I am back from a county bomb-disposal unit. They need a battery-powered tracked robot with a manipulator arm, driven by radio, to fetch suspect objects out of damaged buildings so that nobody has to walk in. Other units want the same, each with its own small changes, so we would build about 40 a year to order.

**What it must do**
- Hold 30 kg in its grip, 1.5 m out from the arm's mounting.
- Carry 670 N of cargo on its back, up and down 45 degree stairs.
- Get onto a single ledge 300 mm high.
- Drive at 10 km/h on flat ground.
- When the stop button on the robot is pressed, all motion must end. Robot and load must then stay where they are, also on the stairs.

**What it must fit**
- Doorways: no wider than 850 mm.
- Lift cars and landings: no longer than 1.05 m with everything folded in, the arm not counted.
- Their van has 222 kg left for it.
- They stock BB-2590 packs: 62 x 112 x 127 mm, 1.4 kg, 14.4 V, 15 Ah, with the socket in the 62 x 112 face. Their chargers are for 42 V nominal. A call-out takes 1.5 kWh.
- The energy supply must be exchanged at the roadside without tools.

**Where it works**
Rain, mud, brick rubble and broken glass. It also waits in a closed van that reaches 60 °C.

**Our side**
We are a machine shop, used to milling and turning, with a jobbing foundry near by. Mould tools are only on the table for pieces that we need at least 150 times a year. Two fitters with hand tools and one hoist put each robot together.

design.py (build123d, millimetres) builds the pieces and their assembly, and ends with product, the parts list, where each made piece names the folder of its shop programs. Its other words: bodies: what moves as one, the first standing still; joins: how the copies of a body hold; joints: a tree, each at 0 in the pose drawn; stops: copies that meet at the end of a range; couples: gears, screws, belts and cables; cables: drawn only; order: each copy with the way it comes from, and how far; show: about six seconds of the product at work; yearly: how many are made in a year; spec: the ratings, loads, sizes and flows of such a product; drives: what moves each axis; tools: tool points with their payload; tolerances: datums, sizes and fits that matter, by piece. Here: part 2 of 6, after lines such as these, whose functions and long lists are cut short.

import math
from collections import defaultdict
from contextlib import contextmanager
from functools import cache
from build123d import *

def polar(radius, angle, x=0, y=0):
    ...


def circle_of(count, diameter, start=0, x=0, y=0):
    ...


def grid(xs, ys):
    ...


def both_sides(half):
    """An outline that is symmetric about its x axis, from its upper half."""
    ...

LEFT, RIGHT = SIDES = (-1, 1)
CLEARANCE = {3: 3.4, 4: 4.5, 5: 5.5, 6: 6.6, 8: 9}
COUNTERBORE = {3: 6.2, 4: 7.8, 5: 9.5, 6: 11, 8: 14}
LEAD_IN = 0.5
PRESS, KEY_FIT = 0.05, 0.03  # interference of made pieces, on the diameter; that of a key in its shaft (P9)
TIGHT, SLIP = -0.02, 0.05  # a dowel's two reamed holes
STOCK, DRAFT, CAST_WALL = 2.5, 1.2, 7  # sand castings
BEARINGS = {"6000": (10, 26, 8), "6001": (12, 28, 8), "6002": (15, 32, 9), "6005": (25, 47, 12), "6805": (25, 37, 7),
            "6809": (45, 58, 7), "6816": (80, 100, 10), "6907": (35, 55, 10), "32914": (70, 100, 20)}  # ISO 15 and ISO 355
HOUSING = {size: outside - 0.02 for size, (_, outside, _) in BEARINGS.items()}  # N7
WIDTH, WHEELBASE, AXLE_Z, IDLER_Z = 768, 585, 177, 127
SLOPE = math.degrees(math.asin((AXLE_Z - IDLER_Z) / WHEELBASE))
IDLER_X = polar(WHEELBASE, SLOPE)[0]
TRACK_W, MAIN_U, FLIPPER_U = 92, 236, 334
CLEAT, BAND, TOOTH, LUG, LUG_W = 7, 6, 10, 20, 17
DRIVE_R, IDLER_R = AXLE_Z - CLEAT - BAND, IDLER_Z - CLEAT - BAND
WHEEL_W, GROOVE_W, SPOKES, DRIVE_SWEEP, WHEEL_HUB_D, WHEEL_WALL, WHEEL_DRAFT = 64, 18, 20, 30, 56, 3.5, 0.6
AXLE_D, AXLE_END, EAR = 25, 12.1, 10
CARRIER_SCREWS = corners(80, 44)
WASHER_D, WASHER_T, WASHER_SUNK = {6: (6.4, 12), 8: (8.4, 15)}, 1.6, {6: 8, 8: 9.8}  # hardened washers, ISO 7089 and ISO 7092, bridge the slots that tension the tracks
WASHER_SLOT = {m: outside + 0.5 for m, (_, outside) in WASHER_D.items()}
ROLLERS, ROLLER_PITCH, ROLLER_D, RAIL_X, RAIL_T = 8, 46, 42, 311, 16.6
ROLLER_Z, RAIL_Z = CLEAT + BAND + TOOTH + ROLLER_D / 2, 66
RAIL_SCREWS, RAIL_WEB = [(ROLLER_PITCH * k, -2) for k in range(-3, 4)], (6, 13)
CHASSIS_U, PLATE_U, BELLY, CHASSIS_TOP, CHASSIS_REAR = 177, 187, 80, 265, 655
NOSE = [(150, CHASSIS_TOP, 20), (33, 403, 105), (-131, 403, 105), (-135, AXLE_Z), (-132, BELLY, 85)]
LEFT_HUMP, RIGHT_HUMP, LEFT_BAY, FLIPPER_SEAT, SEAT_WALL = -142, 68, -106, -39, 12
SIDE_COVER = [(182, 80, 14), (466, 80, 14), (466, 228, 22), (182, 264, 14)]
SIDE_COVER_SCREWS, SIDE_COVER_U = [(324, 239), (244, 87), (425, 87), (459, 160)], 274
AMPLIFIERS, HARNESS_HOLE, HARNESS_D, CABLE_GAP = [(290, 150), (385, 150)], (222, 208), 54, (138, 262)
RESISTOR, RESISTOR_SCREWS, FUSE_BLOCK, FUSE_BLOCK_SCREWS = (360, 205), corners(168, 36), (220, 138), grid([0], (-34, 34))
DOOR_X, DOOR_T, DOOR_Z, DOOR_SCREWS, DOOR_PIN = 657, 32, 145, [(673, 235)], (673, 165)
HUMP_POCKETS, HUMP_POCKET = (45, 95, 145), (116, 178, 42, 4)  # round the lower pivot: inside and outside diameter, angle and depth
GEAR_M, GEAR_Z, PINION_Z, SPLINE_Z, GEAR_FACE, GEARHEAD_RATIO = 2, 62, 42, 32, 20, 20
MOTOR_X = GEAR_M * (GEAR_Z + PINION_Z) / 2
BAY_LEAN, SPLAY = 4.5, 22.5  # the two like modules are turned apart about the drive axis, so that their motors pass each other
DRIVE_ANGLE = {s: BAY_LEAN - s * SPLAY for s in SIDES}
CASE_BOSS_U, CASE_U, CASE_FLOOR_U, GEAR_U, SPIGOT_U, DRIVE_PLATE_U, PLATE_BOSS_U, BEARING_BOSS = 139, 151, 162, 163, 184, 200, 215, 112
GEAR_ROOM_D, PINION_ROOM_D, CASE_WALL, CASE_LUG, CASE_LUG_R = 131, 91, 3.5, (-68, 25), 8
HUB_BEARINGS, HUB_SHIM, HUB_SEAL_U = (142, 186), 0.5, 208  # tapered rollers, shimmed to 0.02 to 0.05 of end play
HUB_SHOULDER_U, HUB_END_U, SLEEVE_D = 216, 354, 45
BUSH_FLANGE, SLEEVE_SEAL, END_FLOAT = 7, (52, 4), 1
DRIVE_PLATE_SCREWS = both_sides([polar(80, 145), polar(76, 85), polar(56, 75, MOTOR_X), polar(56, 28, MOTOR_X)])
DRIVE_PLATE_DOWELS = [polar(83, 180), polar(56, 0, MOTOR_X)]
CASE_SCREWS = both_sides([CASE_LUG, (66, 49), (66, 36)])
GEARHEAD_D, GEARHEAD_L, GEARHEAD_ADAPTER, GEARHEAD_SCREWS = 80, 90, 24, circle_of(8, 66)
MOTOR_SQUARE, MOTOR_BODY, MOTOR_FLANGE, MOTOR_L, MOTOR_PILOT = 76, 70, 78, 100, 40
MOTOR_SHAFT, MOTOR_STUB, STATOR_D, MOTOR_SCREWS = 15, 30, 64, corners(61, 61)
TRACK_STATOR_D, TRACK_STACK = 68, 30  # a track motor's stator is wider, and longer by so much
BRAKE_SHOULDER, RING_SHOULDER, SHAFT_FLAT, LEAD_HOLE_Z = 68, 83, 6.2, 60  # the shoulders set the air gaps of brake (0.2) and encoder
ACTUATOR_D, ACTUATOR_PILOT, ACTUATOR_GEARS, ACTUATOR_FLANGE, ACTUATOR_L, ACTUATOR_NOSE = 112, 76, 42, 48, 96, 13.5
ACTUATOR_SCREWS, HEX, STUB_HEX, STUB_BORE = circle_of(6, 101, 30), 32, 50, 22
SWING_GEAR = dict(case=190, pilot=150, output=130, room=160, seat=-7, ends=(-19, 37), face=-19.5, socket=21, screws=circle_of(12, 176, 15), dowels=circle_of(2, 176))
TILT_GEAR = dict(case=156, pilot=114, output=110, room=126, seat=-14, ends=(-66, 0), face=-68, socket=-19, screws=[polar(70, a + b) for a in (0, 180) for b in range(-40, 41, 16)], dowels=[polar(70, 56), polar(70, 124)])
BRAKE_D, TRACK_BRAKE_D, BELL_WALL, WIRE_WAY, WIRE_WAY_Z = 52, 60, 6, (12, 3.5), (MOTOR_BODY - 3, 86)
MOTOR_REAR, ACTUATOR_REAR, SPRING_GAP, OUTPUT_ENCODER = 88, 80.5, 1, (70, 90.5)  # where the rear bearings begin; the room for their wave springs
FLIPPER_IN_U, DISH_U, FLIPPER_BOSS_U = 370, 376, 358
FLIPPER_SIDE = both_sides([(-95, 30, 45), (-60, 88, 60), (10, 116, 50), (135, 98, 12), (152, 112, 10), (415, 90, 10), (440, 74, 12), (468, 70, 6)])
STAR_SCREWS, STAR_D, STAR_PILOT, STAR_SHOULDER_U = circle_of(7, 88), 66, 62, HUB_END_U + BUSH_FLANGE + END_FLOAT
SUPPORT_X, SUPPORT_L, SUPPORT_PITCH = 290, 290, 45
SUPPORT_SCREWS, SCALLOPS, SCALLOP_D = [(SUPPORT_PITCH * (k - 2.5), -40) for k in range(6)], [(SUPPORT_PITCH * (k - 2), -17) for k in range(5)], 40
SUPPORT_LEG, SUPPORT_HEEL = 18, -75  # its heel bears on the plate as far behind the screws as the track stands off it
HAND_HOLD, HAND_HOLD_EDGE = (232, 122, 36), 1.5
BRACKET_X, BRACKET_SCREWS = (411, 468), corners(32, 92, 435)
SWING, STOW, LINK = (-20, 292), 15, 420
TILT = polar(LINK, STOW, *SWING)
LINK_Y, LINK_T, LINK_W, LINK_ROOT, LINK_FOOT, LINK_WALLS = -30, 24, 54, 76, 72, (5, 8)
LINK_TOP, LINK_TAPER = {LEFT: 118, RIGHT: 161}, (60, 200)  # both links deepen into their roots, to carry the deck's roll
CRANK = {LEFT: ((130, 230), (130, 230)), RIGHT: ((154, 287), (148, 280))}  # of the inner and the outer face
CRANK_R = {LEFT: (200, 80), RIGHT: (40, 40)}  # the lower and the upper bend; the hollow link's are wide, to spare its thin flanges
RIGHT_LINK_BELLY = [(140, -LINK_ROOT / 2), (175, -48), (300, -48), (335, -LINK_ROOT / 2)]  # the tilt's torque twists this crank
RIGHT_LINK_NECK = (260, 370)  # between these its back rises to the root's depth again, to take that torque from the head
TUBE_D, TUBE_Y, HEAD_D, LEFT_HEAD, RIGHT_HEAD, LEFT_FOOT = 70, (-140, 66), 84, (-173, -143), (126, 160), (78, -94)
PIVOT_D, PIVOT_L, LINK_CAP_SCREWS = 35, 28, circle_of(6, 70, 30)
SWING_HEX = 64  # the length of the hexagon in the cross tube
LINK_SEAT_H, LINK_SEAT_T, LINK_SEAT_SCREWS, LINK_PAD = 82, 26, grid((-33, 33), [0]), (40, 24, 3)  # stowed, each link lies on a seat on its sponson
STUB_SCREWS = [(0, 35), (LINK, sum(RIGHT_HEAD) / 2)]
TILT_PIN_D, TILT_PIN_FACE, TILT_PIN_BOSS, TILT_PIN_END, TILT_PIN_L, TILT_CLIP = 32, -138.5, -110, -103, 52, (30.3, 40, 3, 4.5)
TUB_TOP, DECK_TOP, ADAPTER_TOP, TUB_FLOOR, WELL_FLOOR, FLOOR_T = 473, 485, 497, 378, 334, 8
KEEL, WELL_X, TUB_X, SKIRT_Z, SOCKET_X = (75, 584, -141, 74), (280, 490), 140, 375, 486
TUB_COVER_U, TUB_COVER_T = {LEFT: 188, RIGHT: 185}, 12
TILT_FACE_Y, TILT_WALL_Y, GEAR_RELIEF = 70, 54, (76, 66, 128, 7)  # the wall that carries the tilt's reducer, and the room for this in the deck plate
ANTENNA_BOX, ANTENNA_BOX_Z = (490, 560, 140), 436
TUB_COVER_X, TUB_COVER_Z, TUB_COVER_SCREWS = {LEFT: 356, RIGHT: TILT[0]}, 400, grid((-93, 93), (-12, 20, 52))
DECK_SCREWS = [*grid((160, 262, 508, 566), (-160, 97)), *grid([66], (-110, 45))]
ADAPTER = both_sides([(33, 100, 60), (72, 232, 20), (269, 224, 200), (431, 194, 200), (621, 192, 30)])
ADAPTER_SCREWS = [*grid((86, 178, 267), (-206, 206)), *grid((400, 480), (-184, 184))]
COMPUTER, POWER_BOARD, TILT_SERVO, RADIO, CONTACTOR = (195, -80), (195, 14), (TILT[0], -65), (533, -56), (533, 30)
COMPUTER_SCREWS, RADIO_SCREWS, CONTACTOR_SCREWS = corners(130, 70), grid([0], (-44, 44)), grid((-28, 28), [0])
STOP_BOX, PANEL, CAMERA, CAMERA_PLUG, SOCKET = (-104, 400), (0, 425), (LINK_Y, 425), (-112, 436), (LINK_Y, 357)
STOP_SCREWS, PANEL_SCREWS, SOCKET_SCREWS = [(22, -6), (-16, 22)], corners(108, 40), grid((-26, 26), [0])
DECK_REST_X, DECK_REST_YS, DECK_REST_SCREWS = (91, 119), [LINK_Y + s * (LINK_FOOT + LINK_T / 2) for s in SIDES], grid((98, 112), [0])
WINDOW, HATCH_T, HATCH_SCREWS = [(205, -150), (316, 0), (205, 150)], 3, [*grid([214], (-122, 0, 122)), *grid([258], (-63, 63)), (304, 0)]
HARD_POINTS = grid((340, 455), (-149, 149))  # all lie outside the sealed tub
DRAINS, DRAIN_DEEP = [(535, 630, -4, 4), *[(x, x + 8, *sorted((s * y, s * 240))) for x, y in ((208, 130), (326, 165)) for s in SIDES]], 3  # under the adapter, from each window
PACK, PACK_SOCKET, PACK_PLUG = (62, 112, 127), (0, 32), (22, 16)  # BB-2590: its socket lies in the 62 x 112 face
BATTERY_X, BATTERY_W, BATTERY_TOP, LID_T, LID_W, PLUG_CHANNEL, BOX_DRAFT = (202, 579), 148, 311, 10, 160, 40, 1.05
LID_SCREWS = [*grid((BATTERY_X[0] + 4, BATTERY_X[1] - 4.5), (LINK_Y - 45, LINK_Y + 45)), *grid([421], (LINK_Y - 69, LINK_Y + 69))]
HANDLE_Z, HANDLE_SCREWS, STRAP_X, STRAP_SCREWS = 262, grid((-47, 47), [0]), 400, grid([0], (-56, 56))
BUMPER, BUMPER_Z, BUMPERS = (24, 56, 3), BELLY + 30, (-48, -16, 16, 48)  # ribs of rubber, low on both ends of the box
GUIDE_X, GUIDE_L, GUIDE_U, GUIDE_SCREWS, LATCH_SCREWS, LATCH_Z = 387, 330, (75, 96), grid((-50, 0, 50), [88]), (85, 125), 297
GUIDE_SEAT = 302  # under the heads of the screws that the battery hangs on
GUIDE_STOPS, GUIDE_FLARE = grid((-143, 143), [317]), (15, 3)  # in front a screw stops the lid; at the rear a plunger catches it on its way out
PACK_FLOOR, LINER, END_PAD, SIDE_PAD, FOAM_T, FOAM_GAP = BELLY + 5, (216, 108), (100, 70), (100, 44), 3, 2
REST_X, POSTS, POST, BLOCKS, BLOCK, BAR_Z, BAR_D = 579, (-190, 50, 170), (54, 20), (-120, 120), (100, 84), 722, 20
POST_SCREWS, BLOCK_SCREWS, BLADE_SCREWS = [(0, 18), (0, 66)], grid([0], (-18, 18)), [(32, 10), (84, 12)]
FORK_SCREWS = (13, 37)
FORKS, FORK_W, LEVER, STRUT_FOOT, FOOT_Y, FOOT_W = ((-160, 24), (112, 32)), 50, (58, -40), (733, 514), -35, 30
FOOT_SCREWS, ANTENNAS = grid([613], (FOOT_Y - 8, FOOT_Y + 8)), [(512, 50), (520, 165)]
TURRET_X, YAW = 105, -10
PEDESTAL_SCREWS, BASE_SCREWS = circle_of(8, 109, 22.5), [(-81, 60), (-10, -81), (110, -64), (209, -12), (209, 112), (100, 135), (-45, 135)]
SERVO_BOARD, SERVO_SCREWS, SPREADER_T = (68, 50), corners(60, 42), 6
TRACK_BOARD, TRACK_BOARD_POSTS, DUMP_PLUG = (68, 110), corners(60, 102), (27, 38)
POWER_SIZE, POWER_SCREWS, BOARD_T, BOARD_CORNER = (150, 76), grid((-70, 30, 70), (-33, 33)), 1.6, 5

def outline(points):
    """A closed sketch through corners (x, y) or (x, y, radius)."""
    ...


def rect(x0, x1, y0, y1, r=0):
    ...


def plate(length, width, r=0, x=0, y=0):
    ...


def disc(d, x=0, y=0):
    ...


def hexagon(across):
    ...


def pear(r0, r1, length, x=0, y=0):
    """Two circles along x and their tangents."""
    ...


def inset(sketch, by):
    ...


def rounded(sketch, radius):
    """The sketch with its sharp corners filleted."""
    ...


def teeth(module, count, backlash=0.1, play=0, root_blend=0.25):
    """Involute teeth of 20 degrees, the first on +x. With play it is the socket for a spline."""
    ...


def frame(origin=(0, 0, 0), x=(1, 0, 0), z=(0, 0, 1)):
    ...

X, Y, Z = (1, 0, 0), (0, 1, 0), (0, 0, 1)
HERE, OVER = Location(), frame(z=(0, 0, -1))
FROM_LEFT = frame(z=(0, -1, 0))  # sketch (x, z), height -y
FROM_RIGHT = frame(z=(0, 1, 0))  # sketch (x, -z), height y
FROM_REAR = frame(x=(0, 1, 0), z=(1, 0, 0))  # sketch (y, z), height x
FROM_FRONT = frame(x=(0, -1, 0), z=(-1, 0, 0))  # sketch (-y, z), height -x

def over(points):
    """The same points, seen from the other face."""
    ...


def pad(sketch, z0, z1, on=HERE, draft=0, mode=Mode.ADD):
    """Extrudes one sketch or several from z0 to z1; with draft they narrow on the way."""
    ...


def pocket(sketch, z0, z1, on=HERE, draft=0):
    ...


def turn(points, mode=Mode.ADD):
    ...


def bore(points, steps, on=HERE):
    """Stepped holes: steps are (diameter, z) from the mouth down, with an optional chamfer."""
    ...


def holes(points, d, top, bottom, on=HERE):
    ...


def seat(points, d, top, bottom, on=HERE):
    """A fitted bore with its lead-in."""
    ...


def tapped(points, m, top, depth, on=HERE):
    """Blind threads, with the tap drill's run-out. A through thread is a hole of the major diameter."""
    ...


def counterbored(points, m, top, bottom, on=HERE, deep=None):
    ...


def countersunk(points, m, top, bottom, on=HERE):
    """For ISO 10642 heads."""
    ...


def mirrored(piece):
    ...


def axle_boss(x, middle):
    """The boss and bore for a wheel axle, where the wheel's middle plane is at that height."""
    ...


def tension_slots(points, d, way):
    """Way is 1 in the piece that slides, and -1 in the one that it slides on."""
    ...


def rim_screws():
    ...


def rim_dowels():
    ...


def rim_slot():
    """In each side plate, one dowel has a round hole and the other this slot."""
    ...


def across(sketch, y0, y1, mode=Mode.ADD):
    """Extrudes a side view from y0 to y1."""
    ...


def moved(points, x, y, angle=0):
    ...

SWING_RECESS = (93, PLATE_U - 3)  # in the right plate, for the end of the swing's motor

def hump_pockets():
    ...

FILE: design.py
def side_plate(s):
    """As seen from the left."""
    ear, module = DOOR_X + DOOR_T, (0, AXLE_Z, DRIVE_ANGLE[s])
    with BuildPart() as part:
        pad(outline([*NOSE, (95, BELLY, 20), (120, 55, 20), (500, 55, 20), (525, BELLY, 20), (CHASSIS_REAR - 3, BELLY, 20), (ear, 150, 20), (ear, 252, 10), (CHASSIS_REAR - 3, CHASSIS_TOP, 20)]), CHASSIS_U, PLATE_U)
        pocket(Location((0, AXLE_Z, 0), DRIVE_ANGLE[s]) * case_outline(0.5), CHASSIS_U, PLATE_U)
        pocket(hump_pockets(), PLATE_U, PLATE_U - HUMP_POCKET[3])
        holes([HARNESS_HOLE], HARNESS_D, PLATE_U, CHASSIS_U)
        countersunk(rim_screws() + DOOR_SCREWS, 6, PLATE_U, CHASSIS_U)
        holes(moved(DRIVE_PLATE_SCREWS, *module) + moved(RAIL_SCREWS, RAIL_X, RAIL_Z) + moved(CARRIER_SCREWS, IDLER_X, IDLER_Z), 6, PLATE_U, CHASSIS_U)
        holes(SIDE_COVER_SCREWS, 5, PLATE_U, CHASSIS_U)
        holes([p for at in AMPLIFIERS for p in moved(SERVO_SCREWS, *at)] + moved(TRACK_BOARD_POSTS, *AMPLIFIERS[0]), 3, PLATE_U, CHASSIS_U)
        holes(moved(RESISTOR_SCREWS, *RESISTOR), 4, PLATE_U, CHASSIS_U)
        holes(rim_dowels()[:1], 6 + SLIP, PLATE_U, CHASSIS_U)
        pocket(rim_slot(), PLATE_U, CHASSIS_U)
        holes([*moved(DRIVE_PLATE_DOWELS, *module), DOOR_PIN], 6 + TIGHT, PLATE_U, CHASSIS_U)
        if s == LEFT:
            holes(moved(FUSE_BLOCK_SCREWS, *FUSE_BLOCK), 4, PLATE_U, CHASSIS_U)
        else:
            holes([SWING], SWING_RECESS[0], CHASSIS_U, SWING_RECESS[1])
    return part.part


@cache
def make_left_side_plate():
    return side_plate(LEFT)


@cache
def make_right_side_plate():
    return mirrored(side_plate(RIGHT))


@cache
def make_left_side_cover():
    with BuildPart() as part:
        pad(outline(SIDE_COVER), PLATE_U, SIDE_COVER_U)
        fillet(part.faces().sort_by(Axis.Z)[-1].edges(), 8)
        pocket(inset(outline(SIDE_COVER), 3), PLATE_U, SIDE_COVER_U - 8)
        pocket(inset(outline(SIDE_COVER), 7), PLATE_U, SIDE_COVER_U - 3)
        with BuildPart(mode=Mode.PRIVATE) as niches:
            pad([disc(24, *at) for at in SIDE_COVER_SCREWS], PLATE_U, SIDE_COVER_U - 2)
            pad(inset(outline(SIDE_COVER), 2.5), PLATE_U, SIDE_COVER_U, mode=Mode.INTERSECT)
        add(niches.part)
        holes(SIDE_COVER_SCREWS, 18, SIDE_COVER_U, PLATE_U + 6)
        holes(SIDE_COVER_SCREWS, CLEARANCE[5], PLATE_U + 6, PLATE_U)
    return part.part


@cache
def make_right_side_cover():
    return mirrored(make_left_side_cover())


def door_slots():
    """Seen from below; the door drops onto a pin in each side plate."""
    return [Pos(s * (CHASSIS_U - 6), DOOR_PIN[0] - DOOR_X) * Rot(0, 0, 90 - 90 * s) * pear(3.2, 3.2, 12) for s in SIDES]


@cache
def make_rear_door():
    """Sketched as (y, z); its thickness runs to the rear."""
    half = [(CHASSIS_U, DOOR_Z, 4), (CHASSIS_U, 255, 4), (160, 255, 8), (160, 302, 12)]
    with BuildPart() as part:
        pad(outline([*half, *[(-y, z, r) for y, z, r in reversed(half)]]), 0, DOOR_T)
        pocket([rect(-146, 146, z0, z1, 10) for z0, z1 in ((157, 214), (224, 288))], DOOR_T, DOOR_T - 8)
        pocket(rect(-152, 152, 155, 292, 12), 0, DOOR_T - 12)
        pocket(door_slots(), -DOOR_Z, -DOOR_PIN[1] - 3, FROM_LEFT)
        for on, way in ((FROM_REAR, 1), (FROM_FRONT, -1)):
            tapped([(way * z, x - DOOR_X) for x, z in DOOR_SCREWS], 6, CHASSIS_U, 12, on)
    return part.part


# ---------------------------------------------------------------- drive module
def gear_room():
    return rounded(disc(GEAR_ROOM_D) + disc(PINION_ROOM_D, MOTOR_X), 5)


def case_outline(more=0):
    hub, (x, y) = (0, 0, GEAR_ROOM_D / 2 + CASE_WALL + more), CASE_LUG
    return loop_round([(MOTOR_X, 0, PINION_ROOM_D / 2 + CASE_WALL + more), hub, (x, y, CASE_LUG_R + more), (x, -y, CASE_LUG_R + more), hub])


@cache
def make_gear_case():
    with BuildPart() as part:
        pad(case_outline(), CASE_U, PLATE_U)
        pad(disc(BEARING_BOSS), CASE_BOSS_U, CASE_U)
        pocket(gear_room(), PLATE_U, CASE_FLOOR_U)
        seat([(0, 0)], HOUSING["32914"], CASE_FLOOR_U, HUB_BEARINGS[0])
        holes([(0, 0)], 86, CASE_FLOOR_U, CASE_BOSS_U)
        seat([(MOTOR_X, 0)], 50, CASE_U, CASE_FLOOR_U)
        counterbored(moved(GEARHEAD_SCREWS, MOTOR_X, 0, SPLAY), 5, CASE_FLOOR_U, CASE_U)
        tapped(CASE_SCREWS, 6, PLATE_U, 15)
    return part.part


@cache
def make_drive_plate():
    with BuildPart() as part:
        pad(case_outline(15), PLATE_U, DRIVE_PLATE_U)
        pad(disc(BEARING_BOSS), DRIVE_PLATE_U, PLATE_BOSS_U)
        pad(disc(GEAR_ROOM_D - 0.1), SPIGOT_U, PLATE_U)
        seat([(0, 0)], HOUSING["32914"], SPIGOT_U, SHIM_RING[3])
        seat([(0, 0)], HUB_SEAL[1], PLATE_BOSS_U, SHIM_RING[3])
        holes([(MOTOR_X, 0)], 50, PLATE_U, PLATE_U + 5)  # for the pinion's end washer
        counterbored(DRIVE_PLATE_SCREWS + CASE_SCREWS, 6, DRIVE_PLATE_U, PLATE_U)
        holes(DRIVE_PLATE_DOWELS, 6 + SLIP, DRIVE_PLATE_U, PLATE_U)
    return part.part


HUB_KEY, PINION_KEY, KEYWAY = (12, 8, 18), (8, 7, GEAR_FACE), 3.3  # DIN 6885 A and B: width, height, length; depth in the hub
HUB_GEAR_BORE, PINION_BORE, HUB_SEAT = 69.96, 25, 70.01  # all ground; the seat is k5 for the bearings, and the gear takes its shrink fit from its own bore


@cache
def drive_hub_blank(seat_d=HUB_SEAT):
    tip, collar, (inner, outer) = GEAR_M * (SPLINE_Z + 2), GEAR_U + GEAR_FACE + 1, HUB_BEARINGS
    with BuildPart() as part:
        turn([(48, inner - 1), (seat_d, inner - 1, 1), (seat_d, collar), (76, collar), (76, outer), (seat_d, outer), (seat_d, HUB_SHOULDER_U - 1), (tip, HUB_SHOULDER_U), (58, HUB_SHOULDER_U),
              (58, HUB_SHOULDER_U + 18), (tip, HUB_SHOULDER_U + 18), (tip, HUB_END_U, 1), (50, HUB_END_U, LEAD_IN), (50, HUB_END_U - 38), (48, HUB_END_U - 38)])
    return part.part


@cache
def make_drive_hub():
    width, height, length = HUB_KEY
    with BuildPart() as part:
        add(drive_hub_blank())
        pocket(disc(72) - teeth(GEAR_M, SPLINE_Z), HUB_SHOULDER_U + 17, HUB_END_U)
        pocket(key_shape(width - KEY_FIT, length, GEAR_U + GEAR_FACE / 2), 36, 35 - 5, FROM_REAR)
    return part.part


def key_shape(width, length, middle=0):
    """A round-ended key that lies along the sketch's y."""
    return Pos(0, middle) * Rot(0, 0, 90) * pear(width / 2, width / 2, length - width, (width - length) / 2)


@cache
def hub_gear_blank(bore_d=HUB_GEAR_BORE):
    tip = GEAR_M * (GEAR_Z + 2)
    with BuildPart() as part:
        turn([(bore_d, -1, LEAD_IN), (76, -1), (76, 0), (tip, 0, LEAD_IN), (tip, GEAR_FACE, LEAD_IN), (76, GEAR_FACE), (76, GEAR_FACE + 1), (bore_d, GEAR_FACE + 1, LEAD_IN)])
    return part.part


@cache
def pinion_blank(bore_d=PINION_BORE):
    tip = GEAR_M * (PINION_Z + 2)
    with BuildPart() as part:
        turn([(bore_d, 0, LEAD_IN), (tip, 0, LEAD_IN), (tip, GEAR_FACE, LEAD_IN), (bore_d, GEAR_FACE, LEAD_IN)])
        holes(circle_of(6, 54, 30), 14, GEAR_FACE, 0)
    return part.part


def keyed_gear(blank, count, bore_d, key):
    with BuildPart() as part:
        add(blank)
        pocket(disc(GEAR_M * (count + 4)) - teeth(GEAR_M, count), 0, GEAR_FACE)
        pocket(rect(0, bore_d / 2 + KEYWAY, -key[0] / 2, key[0] / 2), -1, GEAR_FACE + 1)
    return part.part


@cache
def make_hub_gear():
    return keyed_gear(hub_gear_blank(), GEAR_Z, HUB_GEAR_BORE, HUB_KEY)


@cache
def make_pinion():
    return keyed_gear(pinion_blank(), PINION_Z, PINION_BORE, PINION_KEY)


@cache
def make_hub_bush():
    """It carries the flipper's sleeve and its seal, and its flange keeps the wheels on the spline.

    It slides in by hand and is bonded with retaining compound, so that no press loads the hub's bearings; the flipper plate holds it captive.
    """
    seal, floor = SLEEVE_SEAL[0], BUSH_FLANGE - SLEEVE_SEAL[1]
    with BuildPart() as part:
        turn([(SLEEVE_D + 0.1, -36), (50 - SLIP, -36, LEAD_IN), (50 - SLIP, 0), (76, 0), (76, BUSH_FLANGE, LEAD_IN), (seal, BUSH_FLANGE, LEAD_IN), (seal, floor), (SLEEVE_D + 0.1, floor, LEAD_IN)])
    return part.part


# ---------------------------------------------------------------- servo motor and actuator module
def motor_housing(stator, longer, lead):
    length = MOTOR_BODY + longer
    with BuildPart() as part:
        pad(plate(MOTOR_SQUARE, MOTOR_SQUARE, 10), 0, length)
        pad(disc(MOTOR_PILOT - 0.05), -3, 0)
        seat([(0, 0)], stator, length, 14)
        holes([(0, 0)], stator - 6, 14, 12)
        seat([(0, 0)], HOUSING["6002"], 12, 3)
        holes([(0, 0)], 23, 3, -3)
        holes(MOTOR_SCREWS, CLEARANCE[5], length, 0)
        holes([(0, LEAD_HOLE_Z + longer)], lead, MOTOR_SQUARE / 2, 20, FROM_REAR)  # for the leads
    return part.part


@cache
def make_motor_housing():
    return motor_housing(STATOR_D, 0, 11)


@cache
def make_track_motor_housing():
    return motor_housing(TRACK_STATOR_D, TRACK_STACK, 13)


def wire_way(brake):
    """The groove past the brake, for its leads and the encoder's."""
    width, deep = WIRE_WAY
    return rect(12, brake / 2 + deep, -width / 2, width / 2, 3.2)


def motor_bell(stator, brake):
    floor = MOTOR_REAR + BEARINGS["6001"][2] + SPRING_GAP
    with BuildPart() as part:
        pad(plate(MOTOR_SQUARE, MOTOR_SQUARE, 10), MOTOR_BODY, MOTOR_FLANGE)
        pad(disc(stator - 0.05), MOTOR_BODY - 3, MOTOR_BODY)
        pad(disc(brake + 2 * BELL_WALL), MOTOR_FLANGE, MOTOR_L)
        for d, mouth, deep in ((brake, MOTOR_BODY - 3, 82), (40, 82, 87), (BEARINGS["6001"][1] + 0.02, 87, floor)):  # brake, encoder, and the bearing, which slides
            seat([(0, 0)], d, mouth, deep)
        pocket(wire_way(brake), *WIRE_WAY_Z)
        holes(MOTOR_SCREWS, CLEARANCE[5], MOTOR_FLANGE, MOTOR_BODY)
    return part.part


@cache
def make_motor_bell():
    return motor_bell(STATOR_D, BRAKE_D)


@cache
def make_track_motor_bell():
    return motor_bell(TRACK_STATOR_D, TRACK_BRAKE_D)


def motor_shaft(longer):
    """Magnets, brake hub, encoder ring and both bearings each stop on a shoulder."""
    brake, ring, rear = BRAKE_SHOULDER + longer, RING_SHOULDER + longer, MOTOR_REAR + longer
    with BuildPart() as part:
        turn([(0, -MOTOR_STUB), (MOTOR_SHAFT, -MOTOR_STUB, LEAD_IN), (MOTOR_SHAFT, 12), (20, 12), (20, 18), (18, 18), (18, brake, 0.3), (16, brake), (16, ring, 0.3), (14, ring), (14, rear), (12, rear),
              (12, rear + 8, LEAD_IN), (0, rear + 8)])
        pocket(rect(-10, 10, MOTOR_SHAFT / 2 - 1, 10), -MOTOR_STUB, -3)
        pocket(rect(-10, 10, SHAFT_FLAT, 10), brake, rear)
    return part.part


@cache
def make_motor_shaft():
    return motor_shaft(0)


@cache
def make_track_motor_shaft():
    return motor_shaft(TRACK_STACK)


LEAD_SLOT = (OUTPUT_ENCODER[0] / 2 - 2, rect(-5.5, 5.5, 52.5, 110, 5.4))  # its floor and its outline: all leads leave by it


@cache
def actuator_housing_blank():
    slide, floor, (encoder, back) = BEARINGS["6809"][1] + 0.02, ACTUATOR_REAR + BEARINGS["6809"][2] + SPRING_GAP, OUTPUT_ENCODER
    with BuildPart() as part:
        turn([(82, ACTUATOR_GEARS - 2, LEAD_IN), (87.95, ACTUATOR_GEARS - 2, LEAD_IN), (87.95, ACTUATOR_GEARS), (ACTUATOR_D, ACTUATOR_GEARS, LEAD_IN), (ACTUATOR_D, ACTUATOR_FLANGE, LEAD_IN), (90, ACTUATOR_FLANGE),
              (90, ACTUATOR_L, 2), (encoder, ACTUATOR_L, LEAD_IN), (encoder, back), (50, back), (50, floor), (slide, floor), (slide, 80, LEAD_IN), (78, 80), (78, 66, LEAD_IN), (82, 66)])
    return part.part


@cache
def make_actuator_housing():
    with BuildPart() as part:
        add(actuator_housing_blank())
        holes(ACTUATOR_SCREWS, CLEARANCE[6], ACTUATOR_FLANGE, ACTUATOR_GEARS)
        pocket(LEAD_SLOT[1], ACTUATOR_D / 2, LEAD_SLOT[0], FROM_REAR)
    return part.part


@cache
def make_actuator_shaft():
    end = ACTUATOR_REAR + BEARINGS["6809"][2]
    with BuildPart() as part:
        turn([(39, 25), (45, 25, LEAD_IN), (45, ACTUATOR_GEARS), (49, ACTUATOR_GEARS), (49, 48), (48, 48), (48, 66), (47, 66), (47, ACTUATOR_REAR), (45, ACTUATOR_REAR), (45, end, LEAD_IN), (39, end)])
    return part.part


@cache
def make_flipper_shaft():
    with BuildPart() as part:
        pad(hexagon(HEX), 0, 2 * DISH_U)
        tapped([(0, 0)], 8, 2 * DISH_U, 16)
        tapped([(0, 0)], 8, 0, 16, OVER)
    return part.part


# Where the frames of the swing's and the tilt's motor packs lie; and in them the two ends of the large hexagon, which joins reducer and linkage
SWING_Y, TILT_Y = RIGHT_HUMP + SEAT_WALL - SWING_GEAR["seat"], TILT_FACE_Y + TILT_GEAR["seat"]
SWING_STUB = (TUBE_Y[1] - SWING_HEX - SWING_Y, SWING_GEAR["socket"] - 1)
TILT_STUB = (TILT_Y - RIGHT_HEAD[1], TILT_GEAR["socket"] - 1)


def stub_blank(end, step):
    """Its cones are left on the hexagons' corners as lead-ins."""
    with BuildPart() as part:
        turn([(0, end), (59, end, 5), (59, step, 5), (38, step), (38, ACTUATOR_L, 3.5), (0, ACTUATOR_L)])
        tapped([(0, 0)], 8, -end, 16, OVER)  # for a puller
        holes([(0, 0)], STUB_BORE, ACTUATOR_L, end + 32)
    return part.part


def stub(end, step):
    """The large hexagon carries the torque; the small one runs on to the encoder."""
    with BuildPart() as part:
        add(stub_blank(end, step))
        pocket(disc(60) - hexagon(STUB_HEX), end, step)
        pocket(disc(60) - hexagon(HEX), step, ACTUATOR_L)
    return part.part


@cache
def make_swing_stub():
    return stub(*SWING_STUB)


@cache
def make_pivot_stub():
    return stub(*TILT_STUB)


# ---------------------------------------------------------------- flippers
def support_places():
    """The middles of the two track supports, on the tips of the track's teeth."""
    x, y = polar(SUPPORT_X, -SLOPE, *polar(DRIVE_R - TOOTH - 0.3, 90 - SLOPE))
    return [(x, y, -SLOPE), (x, -y, 180 + SLOPE)]


def hand_hold(more=0):
    x, length, radius = HAND_HOLD
    return pear(radius + more, radius + more, length, x)


@cache
def make_flipper_plate():
    face = WIDTH / 2
    with BuildPart() as part:
        pad(outline(FLIPPER_SIDE), FLIPPER_IN_U, face)
        pocket([disc(SCALLOP_D, *p) for at in support_places() for p in moved(SCALLOPS, *at)], FLIPPER_IN_U, face)
        pad(disc(112), FLIPPER_BOSS_U, FLIPPER_IN_U)
        pad(hand_hold(8), FLIPPER_BOSS_U, FLIPPER_IN_U)
        pocket(hand_hold(), FLIPPER_BOSS_U, face)
        chamfer(part.faces().sort_by(Axis.Z)[-1].inner_wires()[0].edges(), HAND_HOLD_EDGE)
        ribs = [Rot(0, 0, a) * outline([(66, -6, 3), (150, -3), (150, 3), (66, 6, 3)]) for a in (-26, 0, 26)]
        pocket(rounded(pear(80, 72, 46) - ribs, 4.5), face, DISH_U)
        seat([(0, 0)], STAR_PILOT, DISH_U, FLIPPER_BOSS_U)
        holes([(0, 0)], 79, STAR_SHOULDER_U + 0.5, FLIPPER_BOSS_U)
        holes(STAR_SCREWS, 6, DISH_U, FLIPPER_BOSS_U)
        counterbored([p for at in support_places() for p in moved(SUPPORT_SCREWS, *at)], 5, face, FLIPPER_IN_U, deep=5.2)
        for d, floor in ((WASHER_SLOT[8], face - WASHER_SUNK[8]), (CLEARANCE[8], FLIPPER_IN_U)):  # the tip bracket slides on these slots to tension the track
            pocket(tension_slots(BRACKET_SCREWS, d, -1), face, floor)
    return part.part


@cache
def star_blank():
    with BuildPart() as part:
        turn([(31.8, HUB_END_U - 34, 3.5), (SLEEVE_D, HUB_END_U - 34, 1), (SLEEVE_D, STAR_SHOULDER_U), (STAR_PILOT - 0.04, STAR_SHOULDER_U, LEAD_IN), (STAR_PILOT - 0.04, DISH_U), (108, DISH_U),
              (108, WIDTH / 2), (45, WIDTH / 2), (45, DISH_U + 2), (31.8, DISH_U + 2)])
    return part.part


@cache
def make_star_hub():
    with BuildPart() as part:
        add(star_blank())
        pocket(disc(110) - rounded(disc(STAR_D) + [Rot(0, 0, 360 * k / 7) * pear(10, 8.5, 24, 20) for k in range(7)], 4.5), DISH_U, WIDTH / 2)
        pocket(hexagon(HEX + 0.1), HUB_END_U - 34, WIDTH / 2)
        countersunk(STAR_SCREWS, 6, WIDTH / 2, DISH_U)
    return part.part


@cache
def make_tip_bracket():
    (x0, x1), back = BRACKET_X, FLIPPER_U - TRACK_W / 2
    with BuildPart() as part:
        pad(outline(both_sides([(x0, 60, 6), (x1 + 10, 60, 30), (WHEELBASE + 48, 40, 36)])), back, back + EAR)
        pad(rect(x0, x1, -60, 60, 6), back + EAR, FLIPPER_IN_U)
        pocket(rect(x0 + 6, x1 - 6, -34, 34, 12), FLIPPER_IN_U, back + EAR)
        axle_boss(WHEELBASE, FLIPPER_U)
        tapped(BRACKET_SCREWS, 8, FLIPPER_IN_U, 19)
    return part.part


@cache
def make_track_support():
    end, inner = SUPPORT_L / 2, FLIPPER_U - WHEEL_W / 2
    with BuildPart() as part:
        pad(outline([(-end, -18), (end, -18), (end, -6, 3), (end - 20, 0, 20), (20 - end, 0, 20), (-end, -6, 3)]), inner, FLIPPER_IN_U)
        pad(outline([(-end, -18), (20 - end, -48, 20), (50 - end, SUPPORT_HEEL, 8), (end - 50, SUPPORT_HEEL, 8), (end - 20, -48, 20), (end, -18)]), FLIPPER_IN_U - SUPPORT_LEG, FLIPPER_IN_U)
        pocket(rect(-end - 1, end + 1, TOOTH - LUG - 1, 1), FLIPPER_U - GROOVE_W / 2, FLIPPER_U + GROOVE_W / 2)
        holes(SUPPORT_SCREWS, CLEARANCE[5], FLIPPER_IN_U, FLIPPER_IN_U - SUPPORT_LEG)
    return part.part

# ---------------------------------------------------------------- linkage
def link_line(side, wall=0):
    """One cranked link, seen square to the plane of both pivots."""
    edge = lambda out, crank: [(x, LINK_Y + side * (u + out), *k) for x, u, *k in ((0, LINK_FOOT), (crank[0], LINK_FOOT, CRANK_R[side][0]), (crank[1], LINK_TOP[side], CRANK_R[side][1]), (LINK, LINK_TOP[side]))]
    inner, outer = CRANK[side]
    return outline([*edge(wall, inner), *reversed(edge(LINK_T - wall, outer))][::side])


def link_side(side, wall=0):
    """The same link, seen along the pivots."""
    root, shank = LINK_ROOT / 2 - wall, LINK_W / 2 - wall
    top = [(-1, root), (LINK_TAPER[0], root), (LINK_TAPER[1], shank)]
    if side == LEFT:
        return outline(both_sides([*top, (LINK + 1, shank)]))
    return outline([*top, *zip(RIGHT_LINK_NECK, (shank, root)), (LINK + 1, root), (LINK + 1, -root), *reversed(RIGHT_LINK_BELLY), (-1, -root)])


def link(side, walls=(0, 0)):
    """With walls, it is the room inside."""
    with BuildPart(mode=Mode.PRIVATE) as part:
        for z in (LINK_W, -LINK_W):
            pad(link_line(side, walls[0]), 0, z, draft=0 if walls[0] else DRAFT)
        across(link_side(side, walls[1]), -WIDTH / 2, WIDTH / 2, Mode.INTERSECT)
    add(part.part)


def barrel(x, d, y0, y1, mode=Mode.ADD):
    across(disc(d, x), y0, y1, mode)


def cast_barrel(x, d, y0, y1):
    """Its ends have draft from the parting at z = 0."""
    end = d * math.tan(math.radians(DRAFT))
    with BuildPart(mode=Mode.PRIVATE) as part:
        barrel(x, d, y0 - 1, y1 + 1)
        pad(outline([(y0, 0), (y0 + end, -d), (y1 - end, -d), (y1, 0), (y1 - end, d), (y0 + end, d)]), x - d, x + d, FROM_REAR, mode=Mode.INTERSECT)
    add(part.part)


@cache
def linkage_body():
    with BuildPart() as part:
        cast_barrel(0, LEFT_FOOT[0], TUBE_Y[0] - STOCK, LEFT_FOOT[1])
        cast_barrel(0, TUBE_D, LEFT_FOOT[1] - 10, TUBE_Y[1] - 10)
        cast_barrel(0, HEAD_D, TUBE_Y[1] - SWING_HEX - 8, TUBE_Y[1] + 0.5)
        cast_barrel(LINK, HEAD_D, LEFT_HEAD[0] - STOCK, LEFT_HEAD[1])
        cast_barrel(LINK, HEAD_D, RIGHT_HEAD[0], RIGHT_HEAD[1] + STOCK)
        for s in SIDES:
            link(s)
    return part.part


@cache
def linkage_rooms():
    """The cable way: through the cross tube, up the left link and into its head."""
    with BuildPart() as part:
        barrel(0, 50, TUBE_Y[0] - STOCK, TUBE_Y[1] - SWING_HEX)
        barrel(0, STUB_HEX + 10, TUBE_Y[1] - SWING_HEX - 3, TUBE_Y[1] - SWING_HEX)  # the broach runs out here
        barrel(0, STUB_HEX - 5, TUBE_Y[1] - SWING_HEX, TUBE_Y[1] + 0.5)
        barrel(LINK, 48, LEFT_HEAD[0] - STOCK, LEFT_HEAD[1])
        link(LEFT, LINK_WALLS)
    return part.part


@cache
def make_linkage():
    with BuildPart() as part:
        add(linkage_body())
        add(linkage_rooms(), mode=Mode.SUBTRACT)
        barrel(0, 120, TUBE_Y[0] - STOCK, TUBE_Y[0], Mode.SUBTRACT)
        barrel(LINK, 120, LEFT_HEAD[0] - STOCK, LEFT_HEAD[0], Mode.SUBTRACT)
        barrel(LINK, 120, RIGHT_HEAD[1], RIGHT_HEAD[1] + STOCK, Mode.SUBTRACT)
        seat([(0, 0)], HOUSING["6907"], -TUBE_Y[0], -TUBE_Y[0] - 12, FROM_LEFT)
        seat([(LINK, 0)], HOUSING["6907"], -LEFT_HEAD[0], 2 - LEFT_HEAD[1], FROM_LEFT)
        tapped(moved(LINK_CAP_SCREWS, LINK, 0), 4, -LEFT_HEAD[0], 9, FROM_LEFT)
        across(hexagon(STUB_HEX + 0.1), TUBE_Y[1] - SWING_HEX, TUBE_Y[1] + 1, Mode.SUBTRACT)
        across(Pos(LINK, 0) * hexagon(STUB_HEX + 0.1), *RIGHT_HEAD, Mode.SUBTRACT)
        holes(STUB_SCREWS, 8, HEAD_D / 2, STUB_HEX / 2)
    return part.part


@cache
def make_pivot_pin():
    """Hollow, for the deck's cables"""
    with BuildPart() as part:
        turn([(26, 0, 1), (44, 0, LEAD_IN), (44, 2), (PIVOT_D + PRESS, 2), (PIVOT_D + PRESS, 14), (PIVOT_D, 14.5), (PIVOT_D, PIVOT_L, LEAD_IN), (26, PIVOT_L, 1)])
    return part.part


@cache
def make_tilt_pin():
    """It slides in from outside, through its bearing and up to its shoulder, and a circlip keeps it there.

    Both seats are bonded with activator and retaining compound of medium strength, so that no press loads the bearing or the hanging deck
    """
    shoulder, fit, journal, (groove, _, z0, z1) = TILT_PIN_END - TILT_PIN_FACE, TILT_PIN_D - GLUE, PIVOT_D - GLUE, TILT_CLIP
    with BuildPart() as part:
        turn([(26, 0, 1), (fit, 0, LEAD_IN), (fit, z0), (groove, z0), (groove, z1 + 0.1), (fit, z1 + 0.1), (fit, shoulder), (journal, shoulder, LEAD_IN), (journal, TILT_PIN_L, LEAD_IN), (26, TILT_PIN_L, 1)])
    return part.part


@cache
def make_link_seat():
    """Sketched as (x, z) from the middle of its foot. Stowed, the linkage lies on two of them, and the swing's drive is unloaded"""
    half = LINK_PAD[0] / 2 + 1
    rise = half * math.tan(math.radians(STOW))
    with BuildPart() as part:
        pad(outline([(-42, 0), (42, 0), (42, 10, 2), (half, 10, 5), (half, LINK_SEAT_H + rise, 1), (-half, LINK_SEAT_H - rise, 1), (-half, 10, 5), (-42, 10, 2)]), -LINK_SEAT_T / 2, LINK_SEAT_T / 2)
        pocket(rect(8 - half, half - 8, 12, LINK_SEAT_H - 16, 8), -LINK_SEAT_T / 2, LINK_SEAT_T / 2)
        holes(LINK_SEAT_SCREWS, CLEARANCE[6], 10, 0, FROM_RIGHT)
    return part.part


@cache
def make_link_pad():
    with BuildPart() as part:
        pad(plate(*LINK_PAD[:2], 2), 0, LINK_PAD[2])
    return part.part


@cache
def make_deck_rest():
    """Stowed, the deck lies on both links, and the tilt drive is unloaded"""
    x0, x1 = DECK_REST_X
    (xa, za), (xb, zb) = moved(zip(LINK_TAPER, (LINK_ROOT / 2 + 0.05, LINK_W / 2 + 0.05)), *SWING, STOW)
    link_top = lambda x: za + (x - xa) * (zb - za) / (xb - xa)
    with BuildPart() as part:
        pad(outline([(x0, TUB_FLOOR), (x0, link_top(x0), 2), (x1, link_top(x1), 2), (x1, TUB_FLOOR)]), -8, 8)
        tapped(DECK_REST_SCREWS, 5, TUB_FLOOR, 12, FROM_RIGHT)
    return part.part


@cache
def make_link_cap():
    with BuildPart() as part:
        turn([(0, 0), (HEAD_D, 0), (HEAD_D, 4, 1), (0, 4)])
        countersunk(LINK_CAP_SCREWS, 4, 4, 0)
    return part.part


# ---------------------------------------------------------------- deck and battery
def tub_wall(way, y, z):
    """A frame on the tub's drafted rear (1) or front (-1) wall."""
    lean = math.radians(DRAFT)
    return frame((KEEL[way > 0] - way * (TUB_TOP + STOCK - z) * math.tan(lean), y, z), (0, way, 0), (way * math.cos(lean), 0, -math.sin(lean)))


def tub_seats():
    """The milled seats on the tub's floors, each with its height."""
    floor = TUB_FLOOR + FLOOR_T
    return [(plate(148, 88, 11, *COMPUTER), floor), (plate(POWER_SIZE[0] + 8, POWER_SIZE[1] + 8, 11, *POWER_BOARD), floor), (plate(70, 108, 11, *RADIO), floor),
            (plate(72, 60, 11, *CONTACTOR), floor), (plate(74, 55, 11, *TILT_SERVO), WELL_FLOOR + FLOOR_T)]


TUB_SIDES, TUB_WINGS = (-TUB_COVER_U[LEFT] - 3, TUB_COVER_U[RIGHT] + 3), [(TUB_X, TILT[0] - 81), (TILT[0] + 81, KEEL[1])]


@cache
def tub_body():
    """The casting's outside, with its stock."""
    (x0, x1, y0, y1), (left, right), top, flange = KEEL, TUB_SIDES, TUB_TOP + STOCK, TUB_TOP - 10
    with BuildPart() as part:
        pad(rect(x0, x1, y0, y1, 12), top, TUB_FLOOR, draft=DRAFT)
        pad(rect(*WELL_X, y0, y1, 12), top, WELL_FLOOR - STOCK, draft=DRAFT)
        pad(rect(TUB_X, x1, left, left + 12.5, 4), top, SKIRT_Z, draft=DRAFT)  # the links swing between it and the keel
        for sketch in (rect(x0 - 18, TUB_X, y0, y1, 12), rect(TUB_X, x1, left, y0 + 20, 4), *[rect(a, b, y1 - 20, right - 6, 4) for a, b in TUB_WINGS]):
            pad(sketch, top, flange, draft=DRAFT)
        for a, b in TUB_WINGS:
            pad(rect(a, b, right - 12.5, right, 4), top, SKIRT_Z, draft=DRAFT)
        pad(rect(*ANTENNA_BOX, right - 4, 8), top, ANTENNA_BOX_Z, draft=DRAFT)
    return part.part


def tub_mouth(x0, x1):
    ribs = [rect(TILT[0] - 26, TILT[0] + 26, KEEL[2], TILT_PIN_BOSS, 6), rect(TILT[0] - 79, TILT[0] + 79, TILT_WALL_Y, KEEL[3] + 10, 5)]
    return rounded(rect(x0 + CAST_WALL, x1 - CAST_WALL, KEEL[2] + CAST_WALL, KEEL[3] - 10, 14) - ribs, 3.5)


def antenna_box_mouth():
    x0, x1, y0 = ANTENNA_BOX
    return rect(x0 + CAST_WALL, x1 - CAST_WALL, y0 + CAST_WALL, TUB_SIDES[1] - 10, 8)


@cache
def tub_rooms():
    top = TUB_TOP + STOCK
    with BuildPart() as part:
        pad(antenna_box_mouth(), top, ANTENNA_BOX_Z + CAST_WALL, draft=DRAFT)
        pad(tub_mouth(*KEEL[:2]), top, TUB_FLOOR + FLOOR_T + 1.5, draft=DRAFT)
        pad(tub_mouth(WELL_X[0] - 2, WELL_X[1]), top, WELL_FLOOR + FLOOR_T + 1.5, draft=DRAFT)
    return part.part


def tub_cover_screws(side):
    return moved(TUB_COVER_SCREWS, TUB_COVER_X[side], TUB_COVER_Z)


@cache
def make_tub():
    with BuildPart() as part:
        add(tub_body())
        add(tub_rooms(), mode=Mode.SUBTRACT)
        pocket(plate(2000, 2000), TUB_TOP, TUB_TOP + STOCK)
        pocket(plate(2000, 2000), WELL_FLOOR, WELL_FLOOR - STOCK)
        pocket(rect(SOCKET_X, SOCKET_X + 10, KEEL[2], KEEL[3]), WELL_FLOOR, TUB_FLOOR - 2)
        for sketch, z in tub_seats():
            pocket(sketch, z, z + 1.5)
        across(plate(158, 400, 0, *TILT), TILT_FACE_Y, KEEL[3] + 2, Mode.SUBTRACT)
        for side in SIDES:
            across(plate(206, 400, 0, TUB_COVER_X[side], TILT[1]), side * TUB_COVER_U[side], side * 200, Mode.SUBTRACT)
        holes(tub_cover_screws(LEFT), 4, TUB_COVER_U[LEFT], 178, FROM_LEFT)
        holes(over(tub_cover_screws(RIGHT)), 4, TUB_COVER_U[RIGHT], 175, FROM_RIGHT)
        holes([TILT], HEAD_D + 6, 200, 175, FROM_LEFT)  # lets the boring bar, the pin and the link's cap through
        holes([TILT], 44, 145, -TILT_PIN_FACE, FROM_LEFT)
        seat([TILT], TILT_PIN_D, -TILT_PIN_FACE, -TILT_PIN_END, FROM_LEFT)
        holes([p for y in DECK_REST_YS for p in moved(DECK_REST_SCREWS, 0, y)], CLEARANCE[5], TUB_FLOOR + FLOOR_T + 1.5, TUB_FLOOR)
        holes(over([TILT]), TILT_GEAR["pilot"], TILT_FACE_Y, TILT_WALL_Y - 5, FROM_RIGHT)
        holes(over(moved(TILT_GEAR["screws"], *TILT)), 8, TILT_FACE_Y, TILT_WALL_Y - 5, FROM_RIGHT)
        holes(over(moved(TILT_GEAR["dowels"], *TILT)), 8 + TIGHT, TILT_FACE_Y, TILT_FACE_Y - 10, FROM_RIGHT)
        holes(DECK_SCREWS, 6, TUB_TOP, TUB_TOP - 10)
        tapped(over([(GUIDE_X + x, LINK_Y + s * u) for x, u in GUIDE_SCREWS for s in SIDES]), 6, -WELL_FLOOR, 10.5, OVER)
        holes(moved(SERVO_SCREWS, *TILT_SERVO), 3, WELL_FLOOR + FLOOR_T, WELL_FLOOR)
        holes(moved(POWER_SCREWS, *POWER_BOARD, 180), 3, TUB_FLOOR + FLOOR_T, TUB_FLOOR)
        holes(moved(COMPUTER_SCREWS, *COMPUTER) + moved(RADIO_SCREWS, *RADIO) + moved(CONTACTOR_SCREWS, *CONTACTOR), 4, TUB_FLOOR + FLOOR_T, TUB_FLOOR)
        for on, screws, d in ((tub_wall(1, *STOP_BOX), STOP_SCREWS, 12), (tub_wall(1, *PANEL), PANEL_SCREWS, 22), (socket_face(), SOCKET_SCREWS, 22)):
            holes(screws, 4, 0, -12.5, on)
            holes([(0, 0)], d + 0.5, 0, -12.5, on)
        for at in (CAMERA, CAMERA_PLUG):
            holes([(0, 0)], 16, 0, -12.5, tub_wall(-1, *at))
        pocket(rect(ANTENNAS[1][0] + 16, ANTENNAS[1][0] + 26, 40, 150), TUB_TOP, TUB_TOP - 6)  # for the far antenna's lead
    return part.part


def socket_face():
    return FROM_REAR * Pos(*SOCKET, SOCKET_X)


@cache
def make_tub_cover():
    with BuildPart() as part:
        pad(outline([(-101, 62, 4), (-101, -36, 8), (-82, -60, 8), (82, -60, 8), (101, -36, 8), (101, 62, 4)]), 0, TUB_COVER_T)
        pocket(rect(-84, 84, -22, 52, 10), 0, TUB_COVER_T - 4)
        counterbored(TUB_COVER_SCREWS, 4, TUB_COVER_T, 0)
    return part.part


def rest_screws():
    return [p for y in BLOCKS for p in moved(BLOCK_SCREWS, REST_X, y)]


def deck_pockets():
    """In the underside, each with its depth: over the tilt's reducer, and to save weight inside the tub's rim"""
    length, y0, y1, deep = GEAR_RELIEF
    fields = [(128, 204, -128, -22), (128, 204, 22, 58), (312, 392, -104, 48), (402, 494, -128, 48), (504, 570, -128, 34), (150, 200, 110, 168), (226, 300, 132, 168)]
    return [(rect(TILT[0] - length / 2, TILT[0] + length / 2, y0, y1, 11), deep), *[(rect(*field, 11), deep) for field in fields]]


@cache
def make_deck_plate():
    with BuildPart() as part:
        pad(inset(outline(ADAPTER), -3), TUB_TOP, DECK_TOP)
        holes([(TURRET_X, 0)], 30, DECK_TOP, TUB_TOP)  # the arm's cables
        countersunk(DECK_SCREWS, 6, DECK_TOP, TUB_TOP)
        holes(ADAPTER_SCREWS, 8, DECK_TOP, TUB_TOP)
        holes(ANTENNAS, 12, DECK_TOP, TUB_TOP)
        for sketch, deep in deck_pockets():
            pocket(sketch, TUB_TOP, TUB_TOP + deep)
        countersunk(FOOT_SCREWS, 6, DECK_TOP, TUB_TOP)
        pocket(outline([(220, -100, 5), (296, 0, 8), (254, 56, 8), (220, 56, 8)]), TUB_TOP, DECK_TOP)
        holes(HATCH_SCREWS, 4, DECK_TOP, TUB_TOP)
        holes(HARD_POINTS, 8, DECK_TOP, TUB_TOP)
    return part.part


@cache
def make_deck_hatch():
    """In the adapter's front window, over the power board's fuses and the arm's plugs"""
    with BuildPart() as part:
        pad(inset(outline([(*corner, 6) for corner in WINDOW]), 1), DECK_TOP, DECK_TOP + HATCH_T)
        countersunk(HATCH_SCREWS, 4, DECK_TOP + HATCH_T, DECK_TOP)
    return part.part


@cache
def make_adapter():
    windows = [[(*corner, 6) for corner in WINDOW], [(372, 0, 6), (452, -162, 6), (540, -132, 14), (540, 132, 14), (452, 162, 6)],
               *[[(246, s * 184, 5), (342, s * 42, 5), (412, s * 166, 5)] for s in SIDES]]
    with BuildPart() as part:
        pad(outline(ADAPTER), DECK_TOP, ADAPTER_TOP)
        pocket([outline(w) for w in windows], DECK_TOP, ADAPTER_TOP)
        holes([(TURRET_X, 0)], 40, ADAPTER_TOP, DECK_TOP)
        holes(ANTENNAS[1:], 24, ADAPTER_TOP, DECK_TOP)
        pocket([rect(*drain) for drain in DRAINS], DECK_TOP, DECK_TOP + DRAIN_DEEP)
        counterbored(ADAPTER_SCREWS, 8, ADAPTER_TOP, DECK_TOP, deep=6)
        countersunk(over(moved(PEDESTAL_SCREWS, TURRET_X, 0, YAW)), 6, -DECK_TOP, -ADAPTER_TOP, OVER)
        countersunk(over(rest_screws()), 8, -DECK_TOP, -ADAPTER_TOP, OVER)
    return part.part


# The packs' places along the box, from the rear: a row, the channel for the plugs, a row, and the ninth pack upright in the nose
REAR_WALL = BATTERY_X[1] - 9
CHANNEL = (REAR_WALL - FOAM_GAP - PACK[2] - PLUG_CHANNEL, REAR_WALL - FOAM_GAP - PACK[2])
FRONT_WALL = CHANNEL[0] - PACK[2] - FOAM_GAP
NOSE_WALL, NOSE_FLOOR, NOSE_W = FRONT_WALL - PACK[0], BATTERY_TOP - FOAM_GAP - PACK_PLUG[1] - PACK[2], 132
ROOM_W = 2 * (PACK[0] + FOAM_GAP)


def pack_places():
    """Two tiers of four lie with their sockets toward the channel, one row's high and the other's low."""
    lying = [frame((x - way * PACK[2], LINK_Y + s * PACK[0] / 2, PACK_FLOOR + PACK[1] * (tier + 0.5)), Y, (way, 0, 0))
             for tier in (0, 1) for x, way in zip(CHANNEL, (1, -1)) for s in SIDES]
    return [*lying, Pos(FRONT_WALL + FOAM_GAP - PACK[0] / 2, LINK_Y, NOSE_FLOOR)]


def battery_end(way=1, z=HANDLE_Z):
    """A frame on the box's drafted rear (1) or front (-1) wall."""
    lean, x = math.radians(BOX_DRAFT), BATTERY_X[1] if way > 0 else FRONT_WALL - 9
    return frame((x - way * (BATTERY_TOP + STOCK - z) * math.tan(lean), LINK_Y, z), (0, way, 0), (way * math.cos(lean), 0, -math.sin(lean)))


def along_box(x0, x1, width, r):
    return rect(x0, x1, LINK_Y - width / 2, LINK_Y + width / 2, r)


@cache
def battery_body():
    (x0, x1), top = BATTERY_X, BATTERY_TOP + STOCK
    with BuildPart() as part:
        pad(along_box(x0, FRONT_WALL + 20, NOSE_W, 9), top, NOSE_FLOOR - 5, draft=BOX_DRAFT)
        pad(along_box(FRONT_WALL - 9, x1, BATTERY_W, 9), top, BELLY, draft=BOX_DRAFT)
    return part.part


@cache
def battery_room():
    """Four ribs keep the packs out of the channel."""
    ribs = [plate(6, 20, 2.5, x, LINK_Y + s * ROOM_W / 2) for x in (CHANNEL[0] + 3, CHANNEL[1] - 3) for s in SIDES]
    with BuildPart() as part:
        pad(rounded(along_box(FRONT_WALL, REAR_WALL, ROOM_W, 4) - ribs, 2), BATTERY_TOP + STOCK, PACK_FLOOR)
        pad(along_box(NOSE_WALL, FRONT_WALL + 10, PACK[1] + 2 * FOAM_GAP, 4), BATTERY_TOP + STOCK, NOSE_FLOOR)
    return part.part


@cache
def make_battery_box():
    with BuildPart() as part:
        add(battery_body())
        add(battery_room(), mode=Mode.SUBTRACT)
        pocket(plate(2000, 2000), BATTERY_TOP, BATTERY_TOP + STOCK)
        tapped(LID_SCREWS, 4, BATTERY_TOP, 10)
        holes(HANDLE_SCREWS, 6, 0, -9, battery_end())
    return part.part


@cache
def make_battery_bumper():
    with BuildPart() as part:
        pad(plate(*BUMPER[:2], 2), 0, BUMPER[2])
    return part.part


@cache
def make_battery_liner():
    with BuildPart() as part:
        pad(plate(*LINER, 6) - plate(LINER[0] - 24, 28, 11), 0, FOAM_T)
    return part.part


@cache
def make_battery_pad():
    """Under the lid, its notch passes the ninth pack's lead"""
    with BuildPart() as part:
        pad(plate(*END_PAD, 6) - plate(30, END_PAD[1], 10, 0, END_PAD[1] / 2 - 20), 0, FOAM_T)
    return part.part


@cache
def make_battery_side_pad():
    """Beside the ninth pack"""
    with BuildPart() as part:
        pad(plate(*SIDE_PAD, 6), 0, FOAM_T)
    return part.part


PLUG_X, PLUG_SCREWS = SOCKET_X + 14, grid([22], (-28, 28))


LID_SHOULDER, LID_REBATE = GUIDE_X + GUIDE_STOPS[0][0] + 4, (LID_W / 2 - 4, BATTERY_TOP + 3.5)


@cache
def make_battery_lid():
    """Its edges slide in the two guides. The plunger's pin runs in the left one's rebate."""
    (x0, x1), top, (rebate_u, rebate_z) = BATTERY_X, BATTERY_TOP + LID_T, LID_REBATE
    side = both_sides([(x0 - 2, NOSE_W / 2 + 2, 6), (LID_SHOULDER, NOSE_W / 2 + 2, 4.5), (LID_SHOULDER, LID_W / 2, 1), (x1 + 2, LID_W / 2, 6)])
    with BuildPart() as part:
        pad(Pos(0, LINK_Y) * outline(side), BATTERY_TOP, top)
        pocket(along_box(x0 + 20, x1 - 14, 36, 8), BATTERY_TOP, top - 2)  # for the packs' harness
        pocket(rect(LID_SHOULDER + 14, x1 + 20, LINK_Y - LID_W, LINK_Y - rebate_u, 3.2), top, rebate_z)
        holes([(PLUG_X + 20, LINK_Y)], 24, top, BATTERY_TOP)
        holes(moved(PLUG_SCREWS, PLUG_X, LINK_Y), 4, top, BATTERY_TOP)
        holes(moved(STRAP_SCREWS, STRAP_X, LINK_Y), 5, top, BATTERY_TOP)
        countersunk(LID_SCREWS, 4, top, BATTERY_TOP)
    return part.part


@cache
def make_battery_guide():
    """Sketched as (x, z); its thickness runs outward from the battery's middle."""
    (inner, outer), end, (run, rise), high = GUIDE_U, GUIDE_L / 2, GUIDE_FLARE, (LID_T + 0.4) / 2
    groove = both_sides([(-end, high + rise), (run - end, high), (end - run, high), (end, high + rise)])
    with BuildPart() as part:
        pad(rect(-end, end, LATCH_Z - 13, WELL_FLOOR, 3), inner, outer)
        pocket(Pos(0, BATTERY_TOP + high) * outline(groove), inner, LID_W / 2 + 0.3)
        holes(GUIDE_STOPS, 8, outer, inner)
        holes(grid([s * x for x in LATCH_SCREWS for s in SIDES], [LATCH_Z]), 4, outer, inner)
        bore(GUIDE_SCREWS, [(COUNTERBORE[6], 13 - LATCH_Z), (COUNTERBORE[6], -GUIDE_SEAT), (CLEARANCE[6], -GUIDE_SEAT), (CLEARANCE[6], -WELL_FLOOR)], FROM_LEFT)
    return part.part


# ---------------------------------------------------------------- rear rest
@cache
def make_rest_post():
    (width, thick), high = POST, BAR_Z - ADAPTER_TOP
    with BuildPart() as part:
        pad(outline([(-width / 2, 0), (width / 2, 0), (width / 2, high + width / 2, width / 2), (-width / 2, high + width / 2, width / 2)]), 0, thick)
        seat([(0, high)], BAR_D + 0.1, thick, 0)
        holes(POST_SCREWS, CLEARANCE[8], thick, 0)
        holes([(0, -thick / 2)], 6, high + width / 2, high, FROM_RIGHT)
    return part.part


@cache
def make_rest_block():
    length, high = BLOCK
    with BuildPart() as part:
        pad(plate(POST[0], length), 0, high)
        pocket(plate(POST[0] - 12, length - 52, 9), high, 24)
        tapped(BLOCK_SCREWS, 8, 0, 16, OVER)
        tapped(POST_SCREWS, 8, length / 2, 18, FROM_LEFT)
        tapped(over(POST_SCREWS), 8, length / 2, 18, FROM_RIGHT)
    return part.part


@cache
def make_rest_bar():
    with BuildPart() as part:
        pad(disc(BAR_D), POSTS[0] - 3, POSTS[-1] + POST[1] + 3)
        chamfer(part.edges().filter_by(GeomType.CIRCLE), LEAD_IN)
    return part.part


@cache
def make_rest_fork():
    with BuildPart() as part:
        pad(outline([(-20, -20, 19), (22, -20, 10), (50, 2, 10), (94, 2, 6), (94, 22, 6), (-20, 22, 19)]), 0, FORK_W)
        seat([(0, 0)], BAR_D + 0.1, FORK_W, 0)
        tapped(BLADE_SCREWS, 5, FORK_W, 12)
        tapped(over(BLADE_SCREWS), 5, 0, 12, OVER)
        holes([(0, -z) for z in FORK_SCREWS], 6, 22, 0, FROM_RIGHT)
    return part.part
